Subject: vacuum gripper for small collaborative arms

Hello,

We make accessories for collaborative arms and sell them through dealers, who fit them in small packing firms. The dealers want a vacuum gripper with suction cups that picks cartons and is switched by the arm. We expect 1,500 a year at a middle price, so cost matters, but not before reliability.

Cartons weigh up to 2 kg, are at least 200 mm square on top, and hold goods up to 20 mm off centre. The arm lifts them at up to 5 m/s²; hard stops reach 100 m/s² in all, along the tool axis. Lids sag by up to 3 mm. Plain board leaks, so we need 30 l/min at -0.2 bar. On sealed board we need -0.6 bar.

Dealers must be able to build other cup layouts from the same pieces and swap them by hand. The coupling should carry 10 kg at rest.

The wrist has an ISO 9409-1-50-4-M6 flange and an eight-pole M8 socket: 24 V, 600 mA, two outputs that switch to 0 V and two inputs. Each cell has air at 4 to 6 bar in 4 mm hose; please use no more than 125 l/min. Keep the carton within 150 mm of the flange and the gripper under 1 kg.

A cut supply or broken cable must not drop a carton. If the air fails, sealed board must stay on for ten seconds. The operator must read the vacuum and change settings at the gripper. Board dust gets everywhere, so whatever clogs must be cleanable on a dealer's bench. Nothing may blow on the goods, and the parts near them are wiped with disinfectant.

We are a small machining and moulding firm. There is no money for casting tools, and one fitter builds each unit with hand tools.

Regards,
Product manager

# The design

**What a leaking carton asks for**

The hard case is plain board at -0.2 bar, not sealed board. Lifting 2 kg at 5 m/s² takes 2 × (9.8 + 5) = 30 N. I assume that a flattened cup works over three quarters of its diameter. A 55 mm cup then holds π/4 × 41.3² × 0.02 = 27 N, and four hold 107 N. Four 40 mm cups would hold 14 N each, 57 N in all, which is just under twice the load even while the goods sit in the middle.

The off-centre goods set the spacing. 30 N at 20 mm is 0.6 N·m. With cups on a 70 mm radius, the worst cup carries 7.4 + 592/140 = 11.6 N. Vacuum handling asks for a factor of 2: a 55 mm cup gives 2.3, a 40 mm cup only 1.2. On a 40 mm radius the worst cup would carry 14.8 N, which leaves 1.8. One 110 mm cup has the same area, but at twice the load it has 47 N to spare on a 41 mm radius, so its lip lifts at about 47 × 41/2 = 960 N·mm, or 1.0 N·m, under the 1.2 N·m that then pull at it. So I take four cups on a cross, 195 mm over the lips, which suits a 200 mm carton when the cross is turned 45° to its sides.

The hard stop is a structural load: 2 kg × 100 m/s² = 200 N, or 50 N at each cup. With the goods 20 mm off centre the worst cup takes 50 + 4000/140 = 79 N.

**Pump or air jet**

An electric pump would need no hose. But 30 l/min at -0.2 bar is 10 W of work on the air, and with half lost in pump and motor it needs 20 W. The wrist gives 24 × 0.6 = 14.4 W. An ejector takes its power from the air line: at 5 bar a 1.3 mm jet carries 100 kPa × 0.00157 m³/s × ln 6 = 280 W. Even a poor ejector has enough, and it has no motor to wear.

Choked air passes about 11.8 l/min per mm² and bar absolute, so at 6 bar the jet uses at most 1.33 × 7 × 11.8 = 110 l/min. One stage must choose between flow and depth, so I use two: the jet blows into a 2.8 mm mixing tube, and that into a 5 mm diffuser. Each stage draws through its own rubber check disc. The second stage gives flow on leaking board and shuts as the vacuum deepens. When the air stops, both discs shut and keep the vacuum.

**Valves that fail towards holding**

Valving the jet directly would mean a coil that lifts a pad off a 3 mm seat against 6 bar. Instead, 1 W pilot valves steer two 10 mm brass pistons. Supply air on the ring round the 5 mm pad opens a piston; pilot air behind it lets the spring shut it. The suction pilot is shut at rest, so without current the ejector sucks. The blow-off pilot is open at rest, so without current blow-off stays shut. A cable cut right through therefore leaves the carton held. A break in the suction signal's core alone reads as off, so the controller lets go only on the blow-off signal; it then shuts suction before it opens blow-off.

The thin spot is opening at 4 bar: 59 mm² × 0.4 = 23.6 N, less 12 N of spring, leaves 11.6 N. A dry O-ring could take an estimated 10 N of that, so the piston grooves are packed with grease, and this goes on the test list.

**One block in the load path**

Separate valves and a bought ejector would need hoses and brackets, and the load would still need its own way past them. I put pistons, ejector and check valves into one milled aluminium block, 86 mm long and 31 mm high, cross-drilled for the air. The load runs from adapter plate to neck ring, block, spigot and frame. The housing carries none of it and can be two PC-ABS mouldings, 2.5 mm thick, split at the height of the panel.

The flange screws must be driven before the gripper covers them. So the adapter plate is bolted to the wrist first, and the generator slides up onto its 36 mm hub. Three cone-point screws enter dimples that lie 0.3 mm higher and draw the joint tight, with an estimated 1.5 kN at 0.6 N·m. The worst pull is 2.9 kg × 100 m/s² = 290 N.

**Changing the frame by hand**

A plain union nut would let the cups end up at any angle. Two 3 mm pins in L-shaped slots return them to the same one, or to half a turn from it, which makes no difference to a cross. Each slot ends in a 90° vee, and a winged nut on M30 × 1.5 presses the pins into both flanks, so the frame cannot rock the nut loose. To change it, back the nut off one turn, lift 0.95 mm, turn 45° and pull. With frame and carton at 2.2 kg, a hard stop puts 110 N on each pin. Goods off centre add about 4000/17.5 = 230 N to one, and the tight nut some 165 N: 505/7.07 = 71 MPa in shear, which a steel pin bears. The vee's aluminium flanks touch it only along a line; the pressure there has still to be worked out. The O-ring groove above leaves a web of only 0.8 mm over the slots. That web stops the pins when someone shoves the frame on, so it needs a rough-handling test.

**A frame that dealers can rearrange**

One moulded cross would have fewer joints, but only one layout. I use 15 mm tubes, and nodes with four openings. Each node is two shells screwed round a silicone insert that seals whatever enters it; plugs close the unused openings. Tubes carry both load and vacuum.

The nodes' shells, the tubes and the plugs are PPSU, for its toughness and its resistance to disinfectant. Small wedge lugs in the seats enter pockets in the tubes and keep the cups level. At the pocket's edge the worst tube sees 79 N × 55.6 mm = 4.4 N·m on about 170 mm³ of section: 26 MPa, against a yield near 70. The pocket's corners are drawn sharp, though, and a notch factor of 2.7 would use that up, so they need a radius. If the lugs alone took the moment, they would bear about 315 N on 6.3 mm², or 50 MPa.

The cups are soft polyurethane. Their necks sink 4 mm before six cleats meet the carton and keep the air's way open.

**Making it**

At 1,500 a year moulds pay for housing, nodes, tubes and plugs; the last run to 18,000. They ask for draft and even walls. Apart from the valve springs, the metal pieces we make come from bar: brass for the small turned pieces in the block, aluminium for the rest. I buy pilots, silencer, elbow, sensor, switches and connectors.

The main board stands in front of the block, with the vacuum sensor's port plugged straight into the block. A second board behind the panel carries three digits and three keys. The pilots have a two-way and a three-way plug, so the plugs cannot be swapped. The tool cable enters through a rubber grommet, with a tie below it to take the pull. The hose goes to an elbow behind the neck.

The fitter starts with the bare block: discs and seats, ejector stack, valves, spigot, neck ring, board. Then come lower shell, panel, upper shell, silencer and lock nut.

Dust meets a mesh in the spigot first. What passes it leaves through an open silencer in the rear wall, level with the seam and away from the goods. For cleaning, the housing, spigot, end plug, valve cover and suction piston come off, the diffuser's screw is backed out, and a pin through the suction valve's seat pushes the stack out. That is bench work, not a quick wipe.

**Check against the brief**

- 2 kg at 5 m/s², 20 mm off centre: met on my assumed cup area, 11.6 N against 27 N at the worst cup, a factor of 2.3; to be tested on real board. The cups cover nearly twice the board that 40 mm cups would, and its leak has to be tested.
- Hard stop of 100 m/s²: the pins bear it, the pressure on the vees' flanks has still to be worked out, the tubes bear it only if rounded pockets keep the notch factor under 2.7, and the nodes' screws and the cups' hold on their fittings are to be tested, but the grip misses it. At -0.6 bar the cups hold 80 N each, barely the worst cup's 79 N, and on leaking board that cup lets go at about 34 m/s². With 40 mm cups it would let go at 54 and 18 m/s². The dealers' instructions therefore demand a guard that keeps people clear of a thrown carton. The miss stays open until the buyer says whether a collaborative cell can have that guard, or its arm softer stops.
- 30 l/min at -0.2 bar, and -0.6 bar on sealed board: to be tested, with 4 bar fed through the 4 mm hose. The hose's pressure loss must be worked out first, as the open piston needs 17.5 N / 78.5 mm² = 2.2 bar.
- Sagging lids: 4 mm of cup travel for 3 mm; whether the last 1 mm presses the lip tight is to be tested.
- Carton size: met only if the arm picks with the cross turned 45° to the carton's sides, which the dealers' instructions therefore demand. The cups then take up 140 × cos 45° + 55 = 154 mm, which leaves 23 mm at each edge; set square they leave 2.5 mm, too little for a spreading lip or a carton out of place.
- Coupling at 10 kg: met in the pins, where the load adds 7 MPa; the pressure on the vees' flanks has still to be worked out.
- Change by hand: met. Other layouts: they fit a 70 mm grid, but the stresses above hold for the cross only. The same 79 N two tubes out could put about 110 MPa on the lugs, past yield, so the layouts that dealers may build must be worked out before release.
- Flange, socket and signals: met. It draws 3.5 W, about 150 mA.
- Air: met, 110 l/min at most in suction, and no more at blow-off, as its throttle is 1.3 mm wide like the jet. A 1.5 mm throttle could pass 1.77 × 7 × 11.8 = 146 l/min at 6 bar.
- Flange to carton: met, 128 mm.
- Mass: 0.9 kg estimated; to be weighed.
- Supply cut: met while it sucks, as suction runs on; reopening a shut suction valve at 4 bar is to be tested. Met too if only the suction signal's core breaks: that reads as off and would drop leaking board, but the controller lets go only on the blow-off signal.
- Air failure: ten seconds on sealed board to be tested. Leaking board drops, so the guard must keep people clear of that too.
- Reading and settings at the gripper, and cleaning: met.
- Nothing blowing on the goods: met for the exhaust; missed at release, when the blow-off air leaves through the cups. A solenoid valve, shut at rest, must let in room air through a cleanable filter instead, as the piston opens only with supply air at its seat. Its room in the housing has to be checked, and the slower release timed.
- Disinfectant: to be tested on the cups and on their bare aluminium fittings.
- Shop limits: met, no castings and only hand tools at the bench.
- Price: not costed.
- Reliability: not shown; the buyer has to name the number of picks, and valves and cups need an endurance run to match.

One weakness comes with the simple frame: all four cups share one vacuum, so a cup that misses the carton bleeds the others. To cure that, each nipple needs a flow check that stays open at plain board's leak; it isn't in the model yet.

I have yet to put the room-air valve into the model that follows. It holds up the release.

design.py (build123d, millimetres) builds the pieces and their assembly, and ends with product, the parts list, where each made piece names the folder of its shop programs. Its other words: bodies: what moves as one, the first standing still; joins: how the copies of a body hold; joints: a tree, each at 0 in the pose drawn; after: joints that move first; holds_by: the pair that keeps a setting, or hand, or load; lifted: off the floor for this move; stops: copies that meet at the end of a range; springs: their two ends; cables: drawn only; order: each copy with the way it comes from, and how far; show: about six seconds of the product at work; stands: false if it is held, hung or bolted down; mounted: what a wall, door or bench holds; comes_out: pulls right out; hosted: borne by the machine named in part_of; part_of: the larger machine; carries: the load of its use; yearly: how many are made in a year; spec: the ratings, loads, sizes and flows of such a product; turn: leaves its place by turning; drives: what moves each axis; tools: tool points with their payload. Part 1 of 3:

FILE: design.py
"""Cobot vacuum gripper: a two-stage ejector with 24 V valves and a display, and a four-cup tube frame on a bayonet."""
import math
from bisect import bisect
from collections import namedtuple
from functools import cache
from itertools import accumulate

from build123d import *


# ---- heights over the cup lips
TOP_Z, SEAM_Z, BLOCK_Z, COLLAR_Z, TUBE_Z = 128, 97, 80, 52.5, 33
DRAFT = 1  # degrees, on moulded faces
EDGE = 0.5  # lead-in chamfers
PLAY = 0.05  # on the diameter of pilots and sliding fits
DOWEL_PRESS, REAM_STOCK = 0.02, 0.2  # dowel holes are reamed so much under size; drills leave so much for the reamer
PITCH = {2.5: 0.45, 3: 0.5, 4: 0.7, 5: 0.8, 6: 1}
G18, G18_PITCH, G14, G14_PITCH = 9.728, 0.907, 13.157, 1.337  # ISO 228 G1/8 and G1/4
TAP_DRILL = {2.5: 2.05, 3: 2.5, 4: 3.3, 5: 4.2, G18: 8.8, G14: 11.8}
CORD, GROOVE_W, GROOVE_DEEP, SLIDING_GROOVE_DEEP = 1.5, 2, 1.2, 1.33  # O-rings and their grooves: 20% squeeze at rest, 11% on a piston

# ---- housing: a rounded oblong at the seam, which runs into the round neck above and a flat below
LENGTH, WIDTH, CORNER_R, SIDE_R, END_R = 142, 99, 22, 500, 160
NECK_R, NECK_TOP, FLOOR_Z, WALL = 32.3, 30.7, -24, 2.5
SEAM_GAP, LIP_H, LIP_T, LIP_PLAY = 0.4, 1.5, 1.1, 0.1
# rows: height over the seam, share of the oblong (0 is the neck's circle), offset of that outline
UPPER_ROWS = [(-5, 1, 0.15), (5, 1, -0.15), (10.5, 1, -0.6), (12.5, 0.96, -5.5), (15.1, 0.55, -2.6), (17.7, 0.14, 0.3), (19.5, 0, 0.8), (24, 0, 0.2), (NECK_TOP, 0, 0)]
LOWER_ROWS = [(FLOOR_Z, 0.26, -5.5), (-23.3, 0.41, -5.5), (-19.5, 0.66, -5.5), (-15.2, 0.94, -5.5), (-12.3, 1, -1), (-6, 1, -0.2), (6, 1, 0.2)]
SHELL_SCREWS = [(sx * 43.5, sy * 27) for sx in (1, -1) for sy in (1, -1)]
BOSS_D, BOSS_PILOT, BOSS_DEEP, WELL_D, WELL_WALL, SCREW_SEAT = 6, 2.3, 13, 6, 1.4, 2.5
FLOOR_SCREWS = [(31, -8), (-31, 8)]  # lower shell to ejector block
NECK_BORE = 61  # passes the heads of the flange screws, which span 60
EXHAUST_X, SILENCER_D, SILENCER_L, SILENCER_BORE = 30, 15, 28, 9  # the silencer leads the exhaust out through the back wall, on the seam
SET_SCREW_Z, SET_SCREW_ANGLES, SET_SCREW_HOLE = 119, (-20, 90, 200), 4.6
CABLE_D, CABLE_X, CABLE_Y, NOTCH_W = 4.5, 62.5, 29, 5.5
GROMMET_W, GROMMET_H, GROMMET_BORE, RIB = 9, 6, 4, 1.4
TIE_W, TIE_T, TIE_HEAD, TIE_ROOM, TIE_TURN, SHEATH_END = 2.5, 1, (5, 4.7, 3.6), 3.4, 35, 92.5  # a tie on the sheath takes the pull

# ---- panel: x along it, y up, z out of its face
PANEL_Y, PANEL_W, PANEL_H, PANEL_PLAY = -48.5, 64, 15.5, 0.2
PANEL_T, PANEL_DEEP, PANEL_RIM = 2.2, 7, 1.5
EAR_W, EAR_H, EAR_T, PEG_X, PEG_D = 74, 10, 3, 34.5, 2
PANEL_SCREWS, PANEL_BOSS_D, PANEL_PILOT, PANEL_PILOT_DEEP, PANEL_SCREW_HOLE = [(-29.6, 0), (29.2, 4.6)], 4.4, 1.6, 5.3, 2.2  # hold the display board
FOIL_W, FOIL_H = 61, 13
FOIL_T, KEY_GAP = 0.6, 0.1  # polyurethane of 80 Shore A, soft enough for a finger to flex; each switch's stem ends so far under its key
EMBOSS, KEY_SLOPE = FOIL_T + KEY_GAP, 30  # the keys are moulded, and stand higher than those of a thin film
DIGITS_X, WINDOW_W, WINDOW_H, DIGIT_PITCH = -6.3, 18, 7.5, 6
DIGITS_W, DIGITS_H, DIGITS_T = WINDOW_W + 2, WINDOW_H + 2, PANEL_DEEP - FOIL_T  # the foil is bonded to their face all round the window
LAMPS = [(x, y) for x in (-26.8, 7.2) for y in (2.9, -2.9)]
PIPE_D, PIPE_L, PIPE_PLAY = 2, 5.5, 0.15
ROUND_KEY, DOWN_KEY, UP_KEY = (-22, 0), (15, 2.3), (24.4, -2.3)
KEY_R, ARROW_R, ARROW_TIP = 2.5, 4.4, 0.8
KEY_FREE, KEY_TRAVEL = 0.6, 0.25  # the foil is free to flex so far round each key
SWITCH_W, SWITCH_BODY_H, SWITCH_H, SWITCH_STEM_D = 4.5, 3, 7, 2.5
DISPLAY_BOARD_H, DISPLAY_BOARD_T = 16, 1.2
DISPLAY_SOCKET = (24, -2.5)  # its mouth, on the back of the board

# ---- arm side, ISO 9409-1-50-4-M6
ISO_PCD, ISO_PILOT, ISO_PILOT_H, ISO_DOWEL = 50, 31.5, 5, 6
DIAGONALS = (45, 135, 225, 315)
ISO_HOLES = [(ISO_PCD / 2 * math.cos(math.radians(a)), ISO_PCD / 2 * math.sin(math.radians(a))) for a in DIAGONALS]
ISO_DOWEL_AT = (0, -ISO_PCD / 2)
RING_D, HUB_D, FLANGE_T, HUB_H, ADAPTER_BORE = 60, 36, 5, 10, 22
SET_SCREW_L, SET_SCREW_TIP = 12, 1  # ISO 4027 M4, 90 degree cone
DIMPLE_D, DIMPLE_DRAW = 5, 0.3  # the hub's dimples lie so much above the set screws, whose cones draw the neck ring up to the flange and clock it
SET_SCREW_R = (HUB_D - PLAY - DIMPLE_D + SET_SCREW_TIP) / 2 + DIMPLE_DRAW + SET_SCREW_L
RING_POCKET_W, RING_FLOOR = 11, 3.5  # pockets for the M6 heads
RING_SCREWS = [(sx * 16.5, sy * 16.5) for sx in (1, -1) for sy in (1, -1)]
RING_DOWEL_AT = (24, -8)

# ---- ejector block, from the middle of its underside
BLOCK_X0, BLOCK_X1, BLOCK_HALF, BLOCK_H, BLOCK_BACK, BLOCK_STEP_X = -40, 46, 21, 29, 25, -17
BLOCK_CORNER_R, BLOCK_STEP_R, BLOCK_PILOT_H = 1.5, 7, 2
AXIS_Y, AXIS_H, BORE_D = 8, 19, 10  # suction valve and ejector at +y, blow-off valve at -y
SEAT_X, SEAT_D, NOZZLE_X, GALLERY_X, FEED_D = -22, 3, -19, -25, 2
CHAMBER_D, CHAMBER_H, CHECK_X, CHECK_D, CHECK_ROOM_D, CHECK_ROOM_H, CHECK_PORT = 32, 5, 6.5, 9.5, 9.3, 7.5, 5
THROTTLE_D, SENSOR_X, SENSOR_H, SENSOR_PORT = 1.3, 6.5, 10, 3
SPIGOT_SCREWS = [(sx * 16.5, sy * 12.5) for sx in (1, -1) for sy in (1, -1)]
G14_STUD = 7  # thread length of the silencer and of the end plug
RING_H = TOP_Z - FLANGE_T - BLOCK_Z - BLOCK_H

# ---- valves
COVER_T, COVER_H, GASKET_T, GASKET_SET = 4, 20, 0.5, 0.4
PILOT_PORT_D, PILOT_W, PILOT_FOOT, PILOT_L, COVER_SCREW_Y, COVER_SCREW_H = 1.2, 10, 4, 20, -14, 7.5
PILOT_OFFSET, PILOT_PORT_PITCH, PILOT_PIN, PILOT_PIN_D = 5.75, 4.5, (3, 4), 1.5  # both pilots stand the same way up, keyed by a pin: outlet to -y, supply to +y
PILOT_YS = [y + PILOT_OFFSET for y in (AXIS_Y, -AXIS_Y)]
OUTLET_YS, FEED_YS = [y - PILOT_PORT_PITCH / 2 for y in PILOT_YS], [y + PILOT_PORT_PITCH / 2 for y in PILOT_YS]
RELIEF_PORT_D, RELIEF_PORT_DEEP = 3, 1  # leads the pilot's air under the heel of the open piston, into the spring's pocket
COVER_SCREWS = [(y, h) for y in (COVER_SCREW_Y, *PILOT_YS) for h in (COVER_SCREW_H, -COVER_SCREW_H)]
PISTON_L, PISTON_NOSE_D, PISTON_NOSE_L, PISTON_HEEL, PISTON_HEEL_D, PISTON_GROOVE_Z = 16, 7, 6, 0.8, 6.2, 10.5
PAD_D, PAD_T, PAD_PROUD, PAD_SQUEEZE = 5, 1.5, 0.4, 0.2
SPRING_D, SPRING_WIRE, SPRING_COILS, SPRING_FREE, SPRING_BORE, SPRING_IN_PISTON, SPRING_IN_COVER = 4.7, 0.7, 14, 21, 5, 12, 1.5  # 12 N shut, 17.5 N open
COVER_X = BLOCK_X0 - GASKET_SET
STROKE = round(SEAT_X - PISTON_L - COVER_X, 2)
SPRING_L = SPRING_IN_PISTON + STROKE + SPRING_IN_COVER
SEAT_H, SEAT_BRIM_D, SEAT_BRIM_T = 3, 11, 0.9  # the check seats slide in on O-rings; the spigot's rim keeps them, and a blade lifts them by the brim
SEAT_GROOVE = (CHECK_D - 1.6, 0.5, 1.8)
DISC_D, DISC_T, DISC_LUG_D, CHECK_LIFT = 7, 1.5, 2, 1.2

# ---- ejector, each piece from its upstream end; for cleaning, a pin through the suction valve's seat pushes all three out
JET_D, NOZZLE_BODY, NOZZLE_L, NOZZLE_INLET = 1.3, 8, 13, 3
MIXER_D, MIXER_SLEEVE, MIXER_BODY, MIXER_L = 2.8, 7.5, 14.5, 20.5
DIFFUSER_D, DIFFUSER_SLEEVE, DIFFUSER_THROAT, DIFFUSER_EXIT, DIFFUSER_L = 5, 7.5, 13, 7, 21.5
SLEEVE_D, SLEEVE_BORE, SLEEVE_WINDOW = 8.6, 6.8, 4
MIXER_X = NOZZLE_X + NOZZLE_BODY
DIFFUSER_X = MIXER_X + MIXER_BODY
NOZZLE_SEAL, MIXER_SEAL, DIFFUSER_SEAL = 4, 11, 11
NOZZLE_SEAT, MIXER_SEAT, DIFFUSER_SEAT = 9, 10, 11  # the bore is stepped, so that no O-ring is pushed over the edge of a port
LOCK_Z, LOCK_W, LOCK_DEEP, LOCK_GAP = 16.5, 2.5, 1.2, 0.2  # a set screw's cone bears on the sloped flank of this groove in the diffuser, and pushes the stack home
LOCK_R = (DIFFUSER_SEAT - PLAY) / 2 - LOCK_DEEP
LOCK_X = DIFFUSER_X + LOCK_Z - LOCK_GAP + SET_SCREW_TIP / 2

# ---- main board, upright before the block
BOARD_W, BOARD_H, BOARD_T, BOARD_Z, SPACER_L, BOARD_HOLE, BOARD_CORNER_R = 62, 28, 1.6, 94.5, 5, 2.7, 1
BOARD_SCREWS = [(sx * 21, sy * 10.5) for sx in (1, -1) for sy in (1, -1)]
SOCKET_X, SUPPLY_SOCKET_Y, LEAD_SOCKET_Y, VALVE_SOCKET_Y = 30, -5.5, 7.5, (-4.5, 4.5)  # their mouths
VALVE_WAYS = (2, 3)  # suction, blow-off: neither plug fits the other's socket
SOCKET_L, SOCKET_H, SOCKET_PITCH, PLUG_OUT, CORE_D = 4.1, 4.25, 1.25, 3, 0.9  # JST GH

# ---- bayonet
THREAD_D, THREAD_PITCH = 30, 1.5  # M30 x 1.5
SPIGOT_FLANGE_D, SPIGOT_FLANGE_T, SPIGOT_PILOT_H, RELIEF_D, RELIEF_W = 50, 3.5, 4, 27.7, 3
NOSE_D, SHOULDER_Z, NOSE_Z = 20, -17, -30  # from the block's underside
NOSE_GROOVE = (NOSE_D - 1.5, -20.3, -19)  # for a 1 mm cord, between the slots' roof, which stops the pins, and the collar's lead-in
NOSE_BORE, THROAT_D, PLENUM_D, PLENUM_H, MESH_Z, MESH_T = 15, 12, 26, 3, -12, 0.5
CLIP_GROOVE_D, CLIP_GROOVE_W = 15.7, 1.1  # DIN 472 15 x 1
PIN_D, PIN_L, PIN_H, BAYONET_TURN, SLOT_W = 3, 8, 3.8, 45, 3.3
HOOK_W, HOOK_DEEP, HOOK_R = 3.1, 0.8, 0.8  # each slot ends in a 90 degree vee; the lock nut presses the pin on both flanks, so the frame has no play to work the nut loose
HOOK_APEX = -PIN_D / math.sqrt(2)
HOOK_LIFT, HOOK_STOP = HOOK_DEEP + (SLOT_W - PIN_D) / 2, HOOK_DEEP + SLOT_W - PIN_D
NUT_R, NUT_H, NUT_EDGE, WING_R, WING_W, WING_BLEND, WING_ANGLE = 18, 8.5, 0.3, 25, 7, 4.2, -28
COLLAR_R, COLLAR_H, COLLAR_FLAT, COLLAR_EDGE, EAR_R, EAR_BLEND = 16.5, 9, 16, 0.3, 2.8, 3.2
COLLAR_PILOT_D, COLLAR_PILOT_H, COLLAR_PILOT_EDGE, COLLAR_SEAL_DEEP = 22.4, 3, 0.3, 1.1
NUT_Z, PIN_Z = COLLAR_Z + COLLAR_H, COLLAR_Z + PIN_H - BLOCK_Z
BAYONET_PULL = 20  # takes the collar well clear of the spigot
NUT_TRAVEL = SEAM_Z + FLOOR_Z - NUT_Z - NUT_H

# ---- tube frame; node shells stand on their seam, dome up
ARM, ARMS = 70, (0, 90, 180, 270)
NODE_W, NODE_CORNER_R, NODE_EDGE_R, NODE_GAP, NODE_FACE, LAND_R = 30.8, 4, 1.2, 0.4, 16, 10.2
DOME_R, DOME_H, NODE_FLAT = 32, 15.5, 14
NODE_SCREW_R, NODE_WELL_D, NODE_SEAT, NODE_CLEAR, NODE_PILOT, NODE_PILOT_DEEP = 15.5, 5.6, 6.5, 2.8, 2.1, 7.8
NODE_SCREWS = [(NODE_SCREW_R * math.cos(math.radians(a)), NODE_SCREW_R * math.sin(math.radians(a))) for a in DIAGONALS]
BARREL_R, BARREL_END_R, BARREL_H, PORT_BOSS_D, PORT_BOSS_Z, SQUEEZE = 13, 9.5, 11, 13.2, 8, 0.3
BARREL_FLAT = 10.5  # the insert is flat at each opening, and the shells' seats reach in to there
LUG_X, LUG_L, LUG_W, LUG_H, LUG_DRAFT, LUG_CLEAR = 13.2, 2.4, 7, 0.9, 10, 0.1  # a lug in each seat wedges into the tube above and below, against pull, twist and bending
PORT_SEAL_D, PORT_SEAL_DEEP, CUP_PORT_Z, BASE_PORT_D, BASE_FLOOR, WASHER_T = 12.4, 1.15, 6, 10, 13.5, 0.5
BASE_NECK_R, BASE_RIB_R, BASE_RIB_BLEND, BASE_NECK_Z = 14.9, 2.7, 2, 8
TUBE_D, TUBE_BORE, TUBE_STOP = 15, 11, 8
TUBE_L = ARM - 2 * TUBE_STOP
PLUG_D, PLUG_T, PLUG_CROWN = 22, 1.1, 0.7
HEX_AF, HEX_H = 9 / 16 * 25.4, 6  # stock hexagon bar
STEM_D, STEM_L, BARB_D, BARB_L, NIPPLE_BORE, NIPPLE_THREAD, NIPPLE_RELIEF_D, NIPPLE_RELIEF_W = 8, 5, 11, 3, 4.5, 8, 8.4, 1.5
CUP_R, CUP_NECK_R, LIP_R, LIP_CURL = 27.5, 9.1, 1.6, 70
CUP_LIP_T, CUP_STROKE, CLEATS, CLEAT_W, CLEAT_R = 0.6, 4, 6, 1.2, (6.5, 14)  # a thin lip and skirt; the neck sinks until its cleats meet the load
LIP_Z = LIP_R * math.sin(math.radians(LIP_CURL))
CUP_H = TUBE_Z - NODE_FLAT - HEX_H

# ---- tool plug and air inlet
SOCKET_AT, TOOL_PLUG_D, TOOL_PLUG_BEND, TOOL_PLUG_ARM, TOOL_PLUG_SEAM = (0, -29, 149), 8.4, 16, 20, 9
HOSE_D, ELBOW_AXIS, ELBOW_REACH, ELBOW_D, ELBOW_COLLAR, ELBOW_INSERT = 4, 12, 18.5, 10.5, 2.2, 15
ELBOW_Y = BLOCK_BACK + ELBOW_AXIS

STANDING, HANGING = (Align.CENTER, Align.CENTER, Align.MIN), (Align.CENTER, Align.CENTER, Align.MAX)
UP, DOWN, RIGHT, LEFT, BACK, FRONT = (0, 0, 1), (0, 0, -1), (1, 0, 0), (-1, 0, 0), (0, 1, 0), (0, -1, 0)


def radial(angle, radius=1, z=0):
    return (radius * math.cos(math.radians(angle)), radius * math.sin(math.radians(angle)), z)


# ---- holes. at: the mouths; along: into the work; kind: drilled, flat (bottomed), reamed, tapped or sunk (countersink)
Bore = namedtuple("Bore", "what kind d depth along at")


def pitch_of(d):
    return {G18: G18_PITCH, G14: G14_PITCH, **PITCH}[d]


def tapped(what, d, depth, along, at):
    """A blind thread, and its tap drill three pitches deeper."""
    return [Bore(what, "drilled", TAP_DRILL[d], round(depth + 3 * pitch_of(d), 1), along, at), Bore(what, "tapped", d, depth, along, at)]


def tapped_through(what, d, depth, along, at):
    return [Bore(what, "drilled", TAP_DRILL[d], depth + 0.5, along, at), Bore(what, "tapped", d, depth + 2 * pitch_of(d), along, at)]


def dowelled(what, d, depth, along, at):
    return [Bore(what, "drilled", round(d - REAM_STOCK, 1), depth + 1, along, at), Bore(what, "sunk", d + 0.6, 0, along, at), Bore(what, "reamed", d - DOWEL_PRESS, depth, along, at)]


AXES = [(y, AXIS_H) for y in (AXIS_Y, -AXIS_Y)]
CHECKS = [(x, AXIS_Y) for x in (-CHECK_X, CHECK_X)]
EJECTOR_MOUTH, EXHAUST_MOUTH = (BLOCK_X1, *AXES[0]), (EXHAUST_X, BLOCK_HALF, SEAM_Z - BLOCK_Z)
# each drill's point leaves the lead-in of the next step
EJECTOR_STEPS = [("seat of the diffuser", "drilled", DIFFUSER_SEAT, DIFFUSER_X), ("seat of the mixing tube", "drilled", MIXER_SEAT, MIXER_X + EDGE), ("seat of the nozzle", "flat", NOZZLE_SEAT, NOZZLE_X)]
BLOCK_BORES = [
    Bore("lead-ins of the check valves", "drilled", CHECK_D + 1, 0, UP, [(*p, CHAMBER_H) for p in CHECKS]),
    Bore("check valve rooms", "flat", CHECK_ROOM_D, CHECK_ROOM_H, UP, [(*p, CHAMBER_H) for p in CHECKS]),
    Bore("check valve seats", "reamed", CHECK_D, SEAT_H, UP, [(*p, CHAMBER_H) for p in CHECKS]),
    Bore("stage ports", "drilled", CHECK_PORT, 3, UP, [(*p, CHAMBER_H + CHECK_ROOM_H) for p in CHECKS]),
    Bore("way to the blow-off throttle", "drilled", FEED_D, 6, UP, [(-CHECK_X, -AXIS_Y, CHAMBER_H)]),  # keeps the thin drill's cut short
    Bore("blow-off throttle", "drilled", THROTTLE_D, AXIS_H - CHAMBER_H, UP, [(-CHECK_X, -AXIS_Y, CHAMBER_H)]),
    Bore("sensor riser", "drilled", FEED_D, SENSOR_H - CHAMBER_H, UP, [(SENSOR_X, -AXIS_Y, CHAMBER_H)]),
    *tapped("spigot and shell screws", 3, 8.5, UP, [(*p, 0) for p in SPIGOT_SCREWS + FLOOR_SCREWS]),
    *tapped("diffuser screw", 4, AXIS_H - LOCK_R, UP, [(LOCK_X, AXIS_Y, 0)]),
    *tapped("neck ring screws", 4, 8, DOWN, [(*p, BLOCK_H) for p in RING_SCREWS]),
    *dowelled("neck ring dowel", PIN_D, PIN_L / 2, DOWN, [(*RING_DOWEL_AT, BLOCK_H)]),
    Bore("air gallery", "drilled", TAP_DRILL[5], BLOCK_BACK + AXIS_Y, FRONT, [(GALLERY_X, BLOCK_BACK, AXIS_H)]),
    Bore("air inlet", "tapped", 5, 6, FRONT, [(GALLERY_X, BLOCK_BACK, AXIS_H)]),
    Bore("silencer port", "drilled", TAP_DRILL[G14], BLOCK_HALF - AXIS_Y, FRONT, [EXHAUST_MOUTH]),
    Bore("silencer port", "tapped", G14, G14_STUD + 2.2, FRONT, [EXHAUST_MOUTH]),
    Bore("valve bores", "flat", BORE_D - REAM_STOCK, SEAT_X - BLOCK_X0, RIGHT, [(BLOCK_X0, *p) for p in AXES]),
    Bore("valve bores", "reamed", BORE_D, SEAT_X - BLOCK_X0 - PISTON_NOSE_L + 0.5, RIGHT, [(BLOCK_X0, *p) for p in AXES]),
    Bore("valve bores", "sunk", BORE_D + 2 * EDGE, 0, RIGHT, [(BLOCK_X0, *p) for p in AXES]),
    Bore("suction seat", "drilled", SEAT_D, NOZZLE_X - SEAT_X + 0.5, RIGHT, [(SEAT_X, *AXES[0])]),
    Bore("blow-off seat", "drilled", SEAT_D, 1.5 - CHECK_X - SEAT_X, RIGHT, [(SEAT_X, *AXES[1])]),
    Bore("pilot feeds", "drilled", FEED_D, GALLERY_X - BLOCK_X0, RIGHT, [(BLOCK_X0, y, AXIS_H) for y in FEED_YS]),
    *tapped("cover screws", 2.5, 7, RIGHT, [(BLOCK_X0, y, AXIS_H + h) for y, h in COVER_SCREWS]),
    Bore("exhaust room", "drilled", TAP_DRILL[G14], BLOCK_X1 - LOCK_X + 2.8, LEFT, [EJECTOR_MOUTH]),
    *[Bore(what, kind, d - REAM_STOCK, BLOCK_X1 - x, LEFT, [EJECTOR_MOUTH]) for what, kind, d, x in EJECTOR_STEPS],
    *[Bore(what, "reamed", d, BLOCK_X1 - x - 0.6, LEFT, [EJECTOR_MOUTH]) for what, _, d, x in EJECTOR_STEPS],
    Bore("end plug", "tapped", G14, G14_STUD + 2.2, LEFT, [EJECTOR_MOUTH]),
    Bore("sensor seal", "flat", SENSOR_PORT + 1.6, 1.4, BACK, [(SENSOR_X, -BLOCK_HALF, SENSOR_H)]),
    Bore("sensor port", "drilled", SENSOR_PORT + 0.4, BLOCK_HALF - AXIS_Y + 1, BACK, [(SENSOR_X, -BLOCK_HALF, SENSOR_H)]),
    *tapped("board screws", 2.5, 6.5, BACK, [(x, -BLOCK_HALF, BOARD_Z - BLOCK_Z + y) for x, y in BOARD_SCREWS]),
]
ADAPTER_BORES = [
    Bore("flange screws", "drilled", 6.6, FLANGE_T + 0.5, DOWN, [(*p, 0) for p in ISO_HOLES]),
    *dowelled("dowel", ISO_DOWEL, FLANGE_T + 0.5, DOWN, [(*ISO_DOWEL_AT, 0)]),
]
DIMPLES = [(radial(a + 180), [radial(a, (HUB_D - PLAY) / 2, SET_SCREW_Z + DIMPLE_DRAW - TOP_Z)]) for a in SET_SCREW_ANGLES]
DIMPLE_BORES = [bore for place in DIMPLES for bore in (Bore("dimple", "drilled", 1.5, DIMPLE_D / 2, *place), Bore("dimple", "sunk", DIMPLE_D, 0, *place))]
NECK_BORES = [Bore("way to a set screw", "drilled", SET_SCREW_HOLE, WALL + 2, radial(a + 180), [radial(a, NECK_R + 0.8, SET_SCREW_Z - SEAM_Z)]) for a in SET_SCREW_ANGLES]
RING_BORES = [
    Bore("screws to the block", "drilled", 4.5, RING_FLOOR + 0.5, DOWN, [(*p, RING_FLOOR) for p in RING_SCREWS]),
    Bore("adapter dowel", "drilled", ISO_DOWEL + 0.2, 5, DOWN, [(*ISO_DOWEL_AT, RING_H)]),
    Bore("adapter dowel", "sunk", ISO_DOWEL + 1, 0, DOWN, [(*ISO_DOWEL_AT, RING_H)]),
    Bore("block dowel", "drilled", PIN_D + 0.1, PIN_L / 2 + 1, UP, [(*RING_DOWEL_AT, 0)]),
]
RING_SET_BORES = [bore for a in SET_SCREW_ANGLES for bore in tapped_through("set screw", 4, (RING_D - HUB_D) / 2, radial(a + 180), [radial(a, RING_D / 2, SET_SCREW_Z - BLOCK_Z - BLOCK_H)])]
SPIGOT_HOLES = [Vector(*p, -SPIGOT_FLANGE_T).rotate(Axis.Z, -BAYONET_TURN / 2) for p in SPIGOT_SCREWS]
SPIGOT_BORES = [Bore("flange screws", "drilled", 3.4, SPIGOT_FLANGE_T + 0.5, UP, SPIGOT_HOLES), Bore("flange screws", "sunk", 6.72, 0, UP, SPIGOT_HOLES)]
COLLAR_BORES = tapped_through("node screws", 2.5, COLLAR_H, DOWN, [(*p, COLLAR_H) for p in NODE_SCREWS])
COLLAR_PIN_BORES = [bore for a in (0, 180) for bore in dowelled("bayonet pin", PIN_D, PIN_L, radial(a + 180), [radial(a, COLLAR_FLAT, PIN_H)])]
COVER_BORES = [
    Bore("relief ports", "flat", RELIEF_PORT_D, RELIEF_PORT_DEEP, DOWN, [(y, 0, 0) for y in OUTLET_YS]),
    Bore("spring seats", "flat", SPRING_BORE, SPRING_IN_COVER, DOWN, [(y, 0, 0) for y in (AXIS_Y, -AXIS_Y)]),
    Bore("pilot ports", "drilled", PILOT_PORT_D, COVER_T + 0.5, DOWN, [(y, 0, 0) for y in OUTLET_YS + FEED_YS]),
    Bore("pins of the pilots", "drilled", PILOT_PIN_D + 0.2, COVER_T + 0.5, DOWN, [(y + PILOT_PIN[0], -PILOT_PIN[1], 0) for y in PILOT_YS]),
    Bore("screws", "drilled", 2.7, COVER_T + 0.5, DOWN, [(*p, 0) for p in COVER_SCREWS]),
]
GASKET_HOLES = [(y, 0, BORE_D + 2 * EDGE) for y, _ in AXES] + [(y, 0, FEED_D) for y in FEED_YS] + [(*p, 2.7) for p in COVER_SCREWS]

# ---- half sections (radius, z) of the turned pieces, z rising; a groove is (diameter, from z, to z)
def fit(bore):
    return (bore - PLAY) / 2


def seal_groove(bore, z, deep=GROOVE_DEEP):
    return (bore - 2 * deep, z - GROOVE_W / 2, z + GROOVE_W / 2)


def land(r, z0, z1, c0=0.0, c1=0.0):
    """One diameter from z0 to z1, with a chamfer at either end; in a bore the chamfers are negative."""
    return [*([(r - c0, z0)] if c0 else []), (r, z0 + abs(c0)), (r, z1 - abs(c1)), *([(r - c1, z1)] if c1 else [])]


def point_of(d, angle=118):
    return d / 2 / math.tan(math.radians(angle / 2))


ADAPTER_OUT = land(fit(HUB_D), -FLANGE_T - HUB_H, -FLANGE_T, 1) + land(RING_D / 2, -FLANGE_T, 0, EDGE, EDGE) + land(fit(ISO_PILOT), 0, ISO_PILOT_H, 0, EDGE)
ADAPTER_IN = land(ADAPTER_BORE / 2, -FLANGE_T - HUB_H, ISO_PILOT_H)
RING_OUT = land(RING_D / 2, 0, RING_H, EDGE, EDGE)
RING_IN = land(HUB_D / 2, 0, RING_H, -EDGE, -EDGE)
SPIGOT_OUT = (land(fit(NOSE_D), NOSE_Z, SHOULDER_Z, 0.8) + land(THREAD_D / 2, SHOULDER_Z, -SPIGOT_FLANGE_T, 1.1)
              + land(SPIGOT_FLANGE_D / 2, -SPIGOT_FLANGE_T, 0, 0.3, 0.3) + land(fit(CHAMBER_D), 0, SPIGOT_PILOT_H, 0, 0.4))
SPIGOT_IN = land(NOSE_BORE / 2, NOSE_Z, MESH_Z, -EDGE) + land(THROAT_D / 2, MESH_Z, SPIGOT_PILOT_H - PLENUM_H) + land(PLENUM_D / 2, SPIGOT_PILOT_H - PLENUM_H, SPIGOT_PILOT_H)
SPIGOT_GROOVES = [NOSE_GROOVE, (RELIEF_D, -SPIGOT_FLANGE_T - RELIEF_W, -SPIGOT_FLANGE_T), seal_groove(CHAMBER_D, SPIGOT_PILOT_H / 2 - 0.2)]
CLIP_GROOVE = (CLIP_GROOVE_D, MESH_Z - MESH_T - CLIP_GROOVE_W, MESH_Z - MESH_T)
PISTON_OUT = land(PISTON_NOSE_D / 2, PAD_PROUD, PISTON_NOSE_L, 0.2) + land(fit(BORE_D), PISTON_NOSE_L, PISTON_L - PISTON_HEEL, 0.4, 0.3) + land(PISTON_HEEL_D / 2, PISTON_L - PISTON_HEEL, PISTON_L)
PISTON_GROOVE = seal_groove(BORE_D, PISTON_GROOVE_Z, SLIDING_GROOVE_DEEP)
SEAT_OUT = land(SEAT_BRIM_D / 2, -SEAT_BRIM_T, 0, 0, 0.3) + land(fit(CHECK_D), 0, SEAT_H - EDGE, 0, 0.3) + [(DISC_D / 2, SEAT_H - EDGE), (DISC_D / 2 - 0.3, SEAT_H)]
NOZZLE_OUT = land(fit(NOZZLE_SEAT), 0, NOZZLE_BODY, 0.8, 0.2) + [(2.5, NOZZLE_BODY), (1.5, NOZZLE_L)]
NOZZLE_IN = [(NOZZLE_INLET / 2, 0), (NOZZLE_INLET / 2, NOZZLE_BODY), (JET_D / 2, NOZZLE_BODY + point_of(NOZZLE_INLET - JET_D)), (JET_D / 2, NOZZLE_L - point_of(0.7, 60)), (JET_D / 2 + 0.35, NOZZLE_L)]
MIXER_OUT = land(SLEEVE_D / 2, 0, MIXER_SLEEVE) + land(fit(MIXER_SEAT), MIXER_SLEEVE, MIXER_BODY, 0.4, 0.2) + [(2.8, MIXER_BODY), (2.3, MIXER_L)]
MIXER_IN = land(SLEEVE_BORE / 2, 0, MIXER_SLEEVE - 1) + [(MIXER_D / 2, MIXER_SLEEVE - 1 + point_of(SLEEVE_BORE - MIXER_D)), (MIXER_D / 2, MIXER_L - point_of(0.8, 60)), (MIXER_D / 2 + 0.4, MIXER_L)]
DIFFUSER_OUT = land(SLEEVE_D / 2, 0, DIFFUSER_SLEEVE) + land(fit(DIFFUSER_SEAT), DIFFUSER_SLEEVE, DIFFUSER_L, 0.4, 0.2)
DIFFUSER_IN = land(SLEEVE_BORE / 2, 0, DIFFUSER_SLEEVE) + [(DIFFUSER_D / 2, DIFFUSER_SLEEVE + point_of(SLEEVE_BORE - DIFFUSER_D)), (DIFFUSER_D / 2, DIFFUSER_THROAT), (DIFFUSER_EXIT / 2, DIFFUSER_L)]
NOZZLE_GROOVE, MIXER_GROOVE, DIFFUSER_GROOVE = seal_groove(NOZZLE_SEAT, NOZZLE_SEAL), seal_groove(MIXER_SEAT, MIXER_SEAL), seal_groove(DIFFUSER_SEAT, DIFFUSER_SEAL)
LOCK_GROOVE = [(LOCK_R + 2 * LOCK_DEEP, LOCK_Z - 2 * LOCK_DEEP), (LOCK_R + 2 * LOCK_DEEP, LOCK_Z + LOCK_W)], [(LOCK_R, LOCK_Z), (LOCK_R, LOCK_Z + LOCK_W)]
TUBE_OUT = land(TUBE_D / 2, -TUBE_L / 2, TUBE_L / 2, EDGE, EDGE)
TUBE_IN = [(TUBE_BORE / 2, -TUBE_L / 2), (TUBE_BORE / 2 - TUBE_L / 2 * math.tan(math.radians(DRAFT / 2)), 0), (TUBE_BORE / 2, TUBE_L / 2)]
LUG_FLOOR_R, LUG_FLOOR_L = TUBE_D / 2 - LUG_H - LUG_CLEAR, LUG_L - 2 * (LUG_H + LUG_CLEAR) * math.tan(math.radians(LUG_DRAFT))
PLUG_GROOVE = [(r, LUG_X - NODE_FACE + dz) for r, dz in ((TUBE_D / 2, -LUG_L / 2), (LUG_FLOOR_R, -LUG_FLOOR_L / 2), (LUG_FLOOR_R, LUG_FLOOR_L / 2), (TUBE_D / 2, LUG_L / 2))]
HEX_R = HEX_AF / 2 / math.cos(math.radians(30))
NIPPLE_OUT = ([(STEM_D / 2 - 0.4, -STEM_L - BARB_L), (BARB_D / 2, -STEM_L - 0.8), (BARB_D / 2, -STEM_L), (BARB_D / 2, 0)]
              + [(HEX_AF / 2, 0), (HEX_R + 0.1, 0.7), (HEX_R + 0.1, HEX_H - 0.7), (HEX_AF / 2, HEX_H)] + land(G18 / 2, HEX_H, HEX_H + NIPPLE_THREAD, 0, 0.7))
NIPPLE_GROOVES = [(STEM_D, -STEM_L, 0), (NIPPLE_RELIEF_D, HEX_H, HEX_H + NIPPLE_RELIEF_W)]
BASE_H = COLLAR_Z - TUBE_Z
BASE_IN = [(BASE_PORT_D / 2, PORT_BOSS_Z), (BASE_PORT_D / 2 + 0.1, BASE_FLOOR), (COLLAR_PILOT_D / 2 - 0.4, BASE_FLOOR), (COLLAR_PILOT_D / 2, BASE_H - COLLAR_PILOT_H - 0.3),
           (COLLAR_PILOT_D / 2, BASE_H - COLLAR_SEAL_DEEP), *land(COLLAR_PILOT_D / 2 + GROOVE_W - PLAY, BASE_H - COLLAR_SEAL_DEEP, BASE_H)]
SLOT_Z = PIN_Z + HOOK_LIFT
SLOT_END = NOSE_D / 2 * math.sin(math.radians(BAYONET_TURN / 2) + math.asin(PIN_D / NOSE_D)) + 0.05
SLOT_ENTRY = (1, SLOT_END + 0.3)


# ---- sketches and features that several pieces share
def half_section(outside, inside=None):
    with BuildSketch(Plane.XZ) as section:
        Polygon(*outside, *(inside[::-1] if inside else [(0, outside[-1][1]), (0, outside[0][1])]), align=None)
    return section.sketch


def groove_section(d, z0, z1, to_d=100):
    return half_section([(max(d, to_d) / 2, z0), (max(d, to_d) / 2, z1)], [(min(d, to_d) / 2, z0), (min(d, to_d) / 2, z1)])


def sink(bores):
    """Cuts the holes into the piece that is being built."""
    for bore in bores:
        r = bore.d / 2
        with BuildPart(mode=Mode.PRIVATE) as tool:
            if bore.kind == "sunk":
                Cone(r, 0, r, align=STANDING)
            else:
                with Locations((0, 0, -0.3)):
                    Cylinder(r, bore.depth + 0.3, align=STANDING)
            if bore.kind == "drilled":
                with Locations((0, 0, bore.depth)):
                    Cone(r, 0, point_of(bore.d), align=STANDING)
        with Locations(*[Plane(origin=at, z_dir=bore.along) for at in bore.at]):
            add(tool.part, mode=Mode.SUBTRACT)


def drafted(d, height):
    """The diameter that a drafted pin or boss still has after that height."""
    return d - 2 * height * math.tan(math.radians(DRAFT))


def outline(z, share, offset):
    """A level section of the housing: eight arcs, between the neck's circle and the oblong."""
    side, end = Vector(0, WIDTH / 2 - SIDE_R), Vector(LENGTH / 2 - END_R, 0)
    way, apart = (end - side).normalized(), (end - side).length
    along = ((SIDE_R - CORNER_R) ** 2 - (END_R - CORNER_R) ** 2 + apart**2) / (2 * apart)
    corner = side + way * along + Vector(way.Y, -way.X) * math.sqrt((SIDE_R - CORNER_R) ** 2 - along**2)
    first, last = (corner - end).normalized(), (corner - side).normalized()
    quarter = [(Vector(LENGTH / 2, 0), Vector(1, 0)), *((corner + n * CORNER_R, n) for n in (first, (first + last).normalized(), last)), (Vector(0, WIDTH / 2), Vector(0, 1))]
    quarter = [p * share + n * (NECK_R * (1 - share) + offset) for p, n in quarter]
    half = [(p.X, p.Y, z) for p in quarter[1:]] + [(-p.X, p.Y, z) for p in quarter[3::-1]]
    points = half + [(-x, -y, z) for x, y, z in half] + half[:1]
    return Wire([Edge.make_three_point_arc(*points[k : k + 3]) for k in range(0, 16, 2)])


@cache
def skin(upper, inset=0.0, sections=33):
    """The solid of a shell, or what lies that far under its surface: the corners between its rows are rounded, and evenly spaced sections lofted."""
    rows = [Vector(*row) for row in (UPPER_ROWS if upper else LOWER_ROWS)]
    for _ in range(6):
        rows = [rows[0], *[a + (b - a) * t for a, b in zip(rows, rows[1:]) for t in (0.25, 0.75)][1:-1], rows[-1]]
    steps = [Vector(b.X - a.X, (b.Y - a.Y) * ((LENGTH + WIDTH) / 4 - NECK_R) + b.Z - a.Z) for a, b in zip(rows, rows[1:])]
    run = [0, *accumulate(step.length for step in steps)]
    wires = []
    for k in range(sections):
        far = run[-1] * k / (sections - 1)
        i = min(bisect(run, far), len(steps)) - 1
        z, share, offset = rows[i] + (rows[i + 1] - rows[i]) * ((far - run[i]) / steps[i].length)
        rise, spread, _ = steps[i].normalized()
        open_end = k == sections - 1 or upper and k == 0
        wires.append(outline(z + inset * spread * (not open_end), share, offset - inset * rise))
    return Solid.make_loft(wires)


def seam_band(offset, z0, z1):
    return Solid.extrude(Face(outline(z0, 1, offset)), (0, 0, z1 - z0))


@cache
def panel_opening(side):
    """Half of the opening for the panel, above (1) or below (-1) the seam."""
    with BuildPart() as opening:
        with BuildSketch(Plane.XZ.offset(-PANEL_Y - PANEL_DEEP)):
            w, h = PANEL_W / 2 + PANEL_PLAY, PANEL_H / 2 + PANEL_PLAY
            Polygon(*[(-w - 0.15, -2 * side), (w + 0.15, -2 * side), (w, h * side), (-w, h * side)][::side], align=None)
        extrude(amount=PANEL_DEEP + 3)
    return opening.part


@cache
def panel_posts(side):
    """Two slotted posts on the front wall, which hold the ears of the panel and the ends of its board."""
    front, back = PANEL_Y + PANEL_DEEP - EAR_T - 0.1, PANEL_Y + PANEL_DEEP + DISPLAY_BOARD_T + 0.1
    x0, x1 = PANEL_W / 2 + 1.5, EAR_W / 2 + PANEL_PLAY
    with BuildPart() as posts:
        with BuildSketch(Plane.XY.offset(side * SEAM_GAP / 2)):
            Polygon((x0, front), (x0, PANEL_Y), (x1 + RIB, PANEL_Y), (x1 + RIB, back + RIB), (x0, back + RIB), (x0, back), (x1, back), (x1, front), align=None)
        extrude(amount=20, dir=(0, 0, side))
        draft(posts.faces().filter_by(Axis.Z, reverse=True), Plane((0, 0, side * DISPLAY_BOARD_H / 2), z_dir=(0, 0, -side)), DRAFT / 2)
        mirror(about=Plane.YZ)
    return posts.part


@cache
def cable_notch():
    with BuildPart() as notch:
        with BuildSketch(Plane.XY.offset(-1)):
            with Locations((CABLE_X + 6, CABLE_Y)):
                SlotCenterToCenter(12, NOTCH_W)
        extrude(amount=20, taper=-DRAFT)
    return notch.part


@cache
def notch_end():
    """The round end of the cable notch, under the seam."""
    with BuildPart() as end:
        with BuildSketch(Plane.YZ.offset(CABLE_X + 2)):
            with Locations((CABLE_Y, 2)):
                SlotCenterToCenter(4.4, NOTCH_W, rotation=90)
        extrude(amount=8)
    return end.part


@cache
def inlet_opening():
    with BuildPart() as opening:
        with Locations((GALLERY_X, ELBOW_Y, 7)):  # for the air elbow
            Cone(ELBOW_D / 2 + 0.5, ELBOW_D / 2 + 0.25, 14, align=STANDING)
    return opening.part


@cache
def exhaust_opening(side):
    """Half of the opening for the silencer, above (1) or below (-1) the seam."""
    r = SILENCER_D / 2 + 0.3
    with BuildPart() as opening:
        with BuildSketch(Plane.XZ.offset(-WIDTH / 2 - 1)):
            with BuildLine():
                ThreePointArc((EXHAUST_X - r, 0), (EXHAUST_X, r * side), (EXHAUST_X + r, 0))
                Polyline((EXHAUST_X + r, 0), (EXHAUST_X + r + 0.1, -2 * side), (EXHAUST_X - r - 0.1, -2 * side), (EXHAUST_X - r, 0))
            make_face()
        extrude(amount=3 * WALL, dir=FRONT)
    return opening.part


@cache
def screw_wells():
    """The wells in the underside of the lower shell, with their screw holes."""
    with BuildPart() as wells:
        for places, top in ((SHELL_SCREWS, 0), (FLOOR_SCREWS, BLOCK_Z - SEAM_Z)):
            depth = top - SCREW_SEAT - FLOOR_Z + 1
            with Locations(*[(*p, top - SCREW_SEAT) for p in places]):
                Cone(drafted(WELL_D, -depth) / 2, WELL_D / 2, depth, align=HANGING)
                Cylinder(3.3 / 2, SCREW_SEAT, align=STANDING)
    return wells.part


def make_upper_shell(bores=NECK_BORES):
    with BuildPart() as inside:
        with Locations(*SHELL_SCREWS):
            Cone(BOSS_D / 2, drafted(BOSS_D, -20) / 2, 20, align=STANDING)
        add(panel_posts(1))
        with BuildSketch(Plane.XY.offset(GROMMET_H)):  # lines the notch, and bears on the grommet
            with Locations((CABLE_X + 6, CABLE_Y)):
                SlotCenterToCenter(12, NOTCH_W + 2 * RIB + 0.3)
        extrude(amount=12, taper=-DRAFT)
        add(skin(True, WALL / 2), mode=Mode.INTERSECT)
    with BuildPart() as shell:
        add(skin(True))
        add(skin(True, WALL), mode=Mode.SUBTRACT)
        split(bisect_by=Plane.XY.offset(SEAM_GAP / 2))
        add(inside.part)
        add(seam_band(LIP_T + LIP_PLAY - WALL, -1, LIP_H + 0.2) - seam_band(-WALL - 1.5, -2, 3), mode=Mode.SUBTRACT)  # rebate for the lip; it runs out into the slots of the posts
        add([panel_opening(1), exhaust_opening(1), cable_notch(), inlet_opening()], mode=Mode.SUBTRACT)
        mouth = [(drafted(NECK_BORE, -HUB_H - 3) / 2, NECK_TOP - EDGE - HUB_H - 3), (NECK_BORE / 2, NECK_TOP - EDGE), (NECK_BORE / 2 + 2 * EDGE, NECK_TOP + EDGE)]
        revolve(half_section(mouth).rotate(Axis.Z, 45), mode=Mode.SUBTRACT)
        with Locations(*SHELL_SCREWS):
            Cone(BOSS_PILOT / 2 + 0.05, BOSS_PILOT / 2 - 0.05, BOSS_DEEP, align=STANDING, mode=Mode.SUBTRACT)
        sink(bores)
    return shell.part


def make_lower_shell():
    with BuildPart() as inside:
        for places, top in ((SHELL_SCREWS, 0), (FLOOR_SCREWS, BLOCK_Z - SEAM_Z)):
            d = WELL_D + 2 * WELL_WALL
            with Locations(*[(*p, top) for p in places]):
                Cone(drafted(d, FLOOR_Z - top) / 2, d / 2, top - FLOOR_Z, align=HANGING)
        add(panel_posts(-1))
        with BuildSketch():  # the grommet stands on this rib
            x, y, front = CABLE_X - TIE_ROOM - RIB, CABLE_Y + TIE_ROOM + RIB, CABLE_Y - GROMMET_W / 2
            Polygon((x, front), (x + RIB, front), (x + RIB, y - RIB), (x + 12, y - RIB), (x + 12, y), (x, y), align=None)
        extrude(amount=18, dir=DOWN, taper=-DRAFT / 2)
        add(skin(False, WALL * 0.7), mode=Mode.INTERSECT)
    with BuildPart() as shell:
        add(skin(False))
        add(skin(False, WALL), mode=Mode.SUBTRACT)
        split(bisect_by=Plane.XY.offset(LIP_H), keep=Keep.BOTTOM)
        add(seam_band(2, -SEAM_GAP / 2, 3) - seam_band(LIP_T - WALL, -1, 4), mode=Mode.SUBTRACT)  # leaves the lip
        add(inside.part)
        add([panel_opening(-1), exhaust_opening(-1), screw_wells(), notch_end()], mode=Mode.SUBTRACT)
        with BuildSketch(Plane.XY.offset(FLOOR_Z - 1)):
            Circle(THREAD_D / 2 + 0.3)
        extrude(amount=10, mode=Mode.SUBTRACT)
    return shell.part


def make_cable_grommet():
    with BuildPart() as grommet:
        with BuildSketch():
            with Locations((-1, 0)):
                RectangleRounded(GROMMET_W - 2, GROMMET_W, 1.5)
            with Locations((2, 0)):
                RectangleRounded(5, NOTCH_W - 0.1, 0.5)  # a tongue, which closes the notch
            Circle(GROMMET_BORE / 2, mode=Mode.SUBTRACT)
        extrude(amount=GROMMET_H + SQUEEZE)
    return grommet.part


def key_outline(arrow, grow=0.0):
    with BuildSketch() as key:
        if arrow:
            RegularPolygon(ARROW_R + 2 * grow, 3, rotation=90)
            fillet(key.vertices(), max(ARROW_TIP + grow, 0.3))
        else:
            Circle(KEY_R + grow)
    return key.sketch


def key_outlines(grow=0.0):
    with BuildSketch() as keys:
        for arrow, at, turn in ((False, ROUND_KEY, 0), (True, DOWN_KEY, 180), (True, UP_KEY, 0)):
            with Locations(Location(at, turn)):
                add(key_outline(arrow, grow))
    return keys.sketch


def make_panel_frame():
    with BuildPart() as frame:
        with BuildSketch(Plane.XY.offset(-PANEL_DEEP)):
            RectangleRounded(PANEL_W, PANEL_H, 0.5)
        extrude(amount=PANEL_DEEP, taper=DRAFT)
        with BuildSketch(Plane.XY.offset(-PANEL_DEEP)):
            RectangleRounded(EAR_W, EAR_H, 1)
        extrude(amount=EAR_T, taper=DRAFT)
        with BuildSketch(Plane.XY.offset(-PANEL_DEEP)):
            RectangleRounded(PANEL_W - 2 * PANEL_RIM, PANEL_H - 2 * PANEL_RIM, 1)
        extrude(amount=PANEL_DEEP - PANEL_T, taper=DRAFT, mode=Mode.SUBTRACT)
        with Locations(*[(*p, -PANEL_DEEP) for p in PANEL_SCREWS]):
            Cone(PANEL_BOSS_D / 2, drafted(PANEL_BOSS_D, PANEL_T - PANEL_DEEP) / 2, PANEL_DEEP - PANEL_T, align=STANDING)
            Cone(PANEL_PILOT / 2 + 0.05, PANEL_PILOT / 2 - 0.05, PANEL_PILOT_DEEP, align=STANDING, mode=Mode.SUBTRACT)
        with Locations((PEG_X, 0, -PANEL_DEEP), (-PEG_X, 0, -PANEL_DEEP)):
            Cone(PEG_D / 2 - 0.15, PEG_D / 2 - 0.05, DISPLAY_BOARD_T - 0.1, align=HANGING)
        with BuildSketch():
            RectangleRounded(FOIL_W + 0.2, FOIL_H + 0.2, 0.6)
        extrude(amount=-FOIL_T, mode=Mode.SUBTRACT)
        with BuildSketch():
            add(key_outlines(KEY_FREE))
            with Locations((DIGITS_X, 0)):
                Rectangle(DIGITS_W + 0.6, DIGITS_H + 0.6)
            with Locations(*LAMPS):
                Circle((PIPE_D + PIPE_PLAY) / 2)
        extrude(amount=-PANEL_T, mode=Mode.SUBTRACT)
    return frame.part


def key_domes(outside):
    """The raised keys, as the top or the underside of the foil has them."""
    with BuildPart() as domes:
        with BuildSketch(Plane.XY.offset(FOIL_T * outside)):
            add(key_outlines(0 if outside else -FOIL_T * math.tan(math.radians(45 - KEY_SLOPE / 2))))
        extrude(amount=EMBOSS, taper=KEY_SLOPE)
    return domes.part


def make_panel_foil():
    """One self-adhesive foil closes the front. Its keys are raised and hollow; the digits are bonded behind its window, and the light pipes into its holes."""
    with BuildPart() as foil:
        with BuildSketch():
            RectangleRounded(FOIL_W, FOIL_H, 0.5)
            with Locations((DIGITS_X, 0)):
                RectangleRounded(WINDOW_W, WINDOW_H, 0.8, mode=Mode.SUBTRACT)
            with Locations(*LAMPS):
                Circle((PIPE_D + PIPE_PLAY) / 2, mode=Mode.SUBTRACT)
        extrude(amount=FOIL_T)
        add(key_domes(True))
        add(key_domes(False), mode=Mode.SUBTRACT)
    return foil.part


def board(width, height, thickness, *holes):
    with BuildPart() as plate:
        with BuildSketch():
            RectangleRounded(width, height, BOARD_CORNER_R)
            for places, d in holes:
                with Locations(*places):
                    Circle(d / 2, mode=Mode.SUBTRACT)
        extrude(amount=thickness)
    return plate.part


def make_display_board():
    return board(EAR_W, DISPLAY_BOARD_H, DISPLAY_BOARD_T, ([(PEG_X, 0), (-PEG_X, 0)], PEG_D), (PANEL_SCREWS, PANEL_SCREW_HOLE))


def make_main_board():
    return board(BOARD_W, BOARD_H, BOARD_T, (BOARD_SCREWS, BOARD_HOLE))


def make_adapter_plate():
    with BuildPart() as plate:
        revolve(half_section(ADAPTER_OUT, ADAPTER_IN))
        sink(ADAPTER_BORES + DIMPLE_BORES)
    return plate.part


def make_neck_ring():
    with BuildPart() as ring:
        revolve(half_section(RING_OUT, RING_IN))
        with BuildSketch(Plane.XY.offset(RING_FLOOR)):
            with PolarLocations(ISO_PCD / 2 + 5, 4, start_angle=DIAGONALS[0]):
                SlotCenterToCenter(10, RING_POCKET_W)
        extrude(amount=RING_H, mode=Mode.SUBTRACT)
        sink(RING_BORES + RING_SET_BORES)
    return ring.part


def block_outline():
    step = BLOCK_BACK - BLOCK_HALF
    with BuildSketch() as plan:
        Polygon((BLOCK_X0, -BLOCK_HALF), (BLOCK_X1, -BLOCK_HALF), (BLOCK_X1, BLOCK_HALF), (BLOCK_STEP_X + 2 * step, BLOCK_HALF), (BLOCK_STEP_X, BLOCK_BACK), (BLOCK_X0, BLOCK_BACK), align=None)
        fillet(plan.vertices().filter_by_position(Axis.X, BLOCK_X0 + 1, BLOCK_X1 - 1), BLOCK_STEP_R)
        fillet(plan.vertices().group_by(Axis.X)[0] + plan.vertices().group_by(Axis.X)[-1], BLOCK_CORNER_R)
    return plan.sketch


def make_ejector_block():
    with BuildPart() as block:
        extrude(block_outline(), BLOCK_H)
        revolve(half_section(land(fit(HUB_D), BLOCK_H, BLOCK_H + BLOCK_PILOT_H, 0, EDGE)))  # centres the neck ring
        revolve(half_section(land(CHAMBER_D / 2, 0, CHAMBER_H, -EDGE)), mode=Mode.SUBTRACT)  # vacuum chamber
        sink(BLOCK_BORES)
    return block.part

def cover_outline():
    with BuildSketch() as plan:
        RectangleRounded(2 * (BLOCK_HALF - BLOCK_CORNER_R), COVER_H, 2)
    return plan.sketch


def make_valve_cover():
    with BuildPart() as cover:
        extrude(cover_outline(), -COVER_T)
        sink(COVER_BORES)
    return cover.part


def make_cover_gasket():
    with BuildPart() as gasket:
        with BuildSketch():
            add(cover_outline())
            for x, y, d in GASKET_HOLES:
                with Locations((x, y)):
                    Circle(d / 2, mode=Mode.SUBTRACT)
        extrude(amount=GASKET_T)
    return gasket.part


def make_valve_piston():
    with BuildPart() as piston:
        revolve(half_section(PISTON_OUT))
        revolve(groove_section(*PISTON_GROOVE), mode=Mode.SUBTRACT)
        Cylinder(PAD_D / 2, PAD_T - PAD_SQUEEZE, align=STANDING, mode=Mode.SUBTRACT)
        with Locations((0, 0, PISTON_L)):
            Cylinder(SPRING_BORE / 2, SPRING_IN_PISTON, align=HANGING, mode=Mode.SUBTRACT)
    return piston.part


def make_valve_pad():
    with BuildPart() as pad:
        Cylinder(PAD_D / 2, PAD_T, align=STANDING)
    return pad.part


def sleeve(outer, inner, length):
    with BuildPart() as tube:
        with BuildSketch():
            Circle(outer / 2)
            Circle(inner / 2, mode=Mode.SUBTRACT)
        extrude(amount=length)
    return tube.part


def make_valve_spring():
    return sleeve(SPRING_D, SPRING_D - 2 * SPRING_WIRE, SPRING_L)


def make_check_seat():
    with BuildPart() as seat:
        revolve(half_section(SEAT_OUT, land(CHECK_PORT / 2, -SEAT_BRIM_T, SEAT_H)))
        revolve(groove_section(*SEAT_GROOVE), mode=Mode.SUBTRACT)
    return seat.part


def make_check_disc():
    with BuildPart() as disc:
        Cylinder(DISC_D / 2, DISC_T, align=STANDING)
        with PolarLocations((CHECK_ROOM_D - 0.3 - DISC_LUG_D) / 2, 3):  # guide it, and keep it off the port above
            Cylinder(DISC_LUG_D / 2, CHECK_ROOM_H - SEAT_H - CHECK_LIFT, align=STANDING)
    return disc.part


def window_bores(sleeve_length):
    """The air that a stage draws comes in here."""
    return [Bore("window", "drilled", SLEEVE_WINDOW, SLEEVE_D, LEFT, [(SLEEVE_D / 2, 0, sleeve_length / 2)])]


def ejector_stage(outside, inside, groove, windows=()):
    with BuildPart() as stage:
        revolve(half_section(outside, inside))
        revolve(groove_section(*groove), mode=Mode.SUBTRACT)
        sink(windows)
    return stage.part


def make_drive_nozzle():
    return ejector_stage(NOZZLE_OUT, NOZZLE_IN, NOZZLE_GROOVE)


def make_mixing_tube():
    return ejector_stage(MIXER_OUT, MIXER_IN, MIXER_GROOVE, window_bores(MIXER_SLEEVE))


def make_diffuser():
    with BuildPart() as diffuser:
        add(ejector_stage(DIFFUSER_OUT, DIFFUSER_IN, DIFFUSER_GROOVE, window_bores(DIFFUSER_SLEEVE)))
        revolve(half_section(*LOCK_GROOVE), mode=Mode.SUBTRACT)
    return diffuser.part


def make_bayonet_spigot():
    with BuildPart() as spigot:
        revolve(half_section(SPIGOT_OUT, SPIGOT_IN))
        for groove in SPIGOT_GROOVES:
            revolve(groove_section(*groove), mode=Mode.SUBTRACT)
        revolve(groove_section(*CLIP_GROOVE, THROAT_D), mode=Mode.SUBTRACT)
        for turn in (0, 180):  # L slots
            with BuildSketch(Plane.YZ.rotated((0, 0, turn))):
                with Locations(((SLOT_ENTRY[1] - SLOT_END) / 2, SLOT_Z)):
                    SlotOverall(SLOT_ENTRY[1] + SLOT_END, SLOT_W)
                with Locations((SLOT_ENTRY[0], SLOT_Z)):
                    Rectangle(SLOT_ENTRY[1] - SLOT_ENTRY[0], SLOT_Z - NOSE_Z + 1, align=(Align.MIN, Align.MAX))
            extrude(amount=NOSE_D, mode=Mode.SUBTRACT)
            with BuildSketch(Plane.YZ.rotated((0, 0, turn - BAYONET_TURN / 2))) as vee:
                with Locations((0, PIN_Z)):
                    side = [(HOOK_W / 2, HOOK_APEX + HOOK_W / 2), (HOOK_W / 2, HOOK_LIFT)]
                    Polygon((0, HOOK_APEX), *side, *[(-u, v) for u, v in side[::-1]], align=None)
                fillet(vee.vertices(), HOOK_R)
            extrude(amount=NOSE_D, mode=Mode.SUBTRACT)
        sink(SPIGOT_BORES)
    return spigot.part


def nut_outline():
    with BuildSketch() as plan:
        Circle(NUT_R)
        with PolarLocations(WING_R - WING_W, 3, start_angle=90):
            SlotCenterToCenter(WING_W, WING_W)
        fillet([v for v in plan.vertices() if abs(Vector(v).length - NUT_R) < 1e-3 and abs(v.Y) > 1e-3], WING_BLEND)
    return plan.sketch


def make_lock_nut():
    with BuildPart() as nut:
        extrude(nut_outline(), NUT_H)
        chamfer(nut.edges().filter_by(Plane.XY), NUT_EDGE)
        revolve(half_section(land(THREAD_D / 2, 0, NUT_H, -NUT_EDGE, -NUT_EDGE)), mode=Mode.SUBTRACT)
    return nut.part


def collar_outline():
    with BuildSketch() as plan:
        Circle(COLLAR_R)
        with Locations(*NODE_SCREWS):
            Circle(EAR_R)
        fillet([v for v in plan.vertices() if abs(Vector(v).length - COLLAR_R) < 1e-3 and abs(v.Y) > 1e-3], EAR_BLEND)
        Rectangle(2 * COLLAR_FLAT, 4 * COLLAR_R, mode=Mode.INTERSECT)
    return plan.sketch


def make_bayonet_collar():
    with BuildPart() as collar:
        extrude(collar_outline(), COLLAR_H)
        chamfer(collar.edges().filter_by(Plane.XY), COLLAR_EDGE)
        revolve(half_section(land(COLLAR_PILOT_D / 2 - PLAY, -COLLAR_PILOT_H, 0, COLLAR_PILOT_EDGE)))
        revolve(half_section(land(NOSE_D / 2, -COLLAR_PILOT_H, COLLAR_H, 0, -EDGE)), mode=Mode.SUBTRACT)
        sink(COLLAR_BORES + COLLAR_PIN_BORES)
    return collar.part
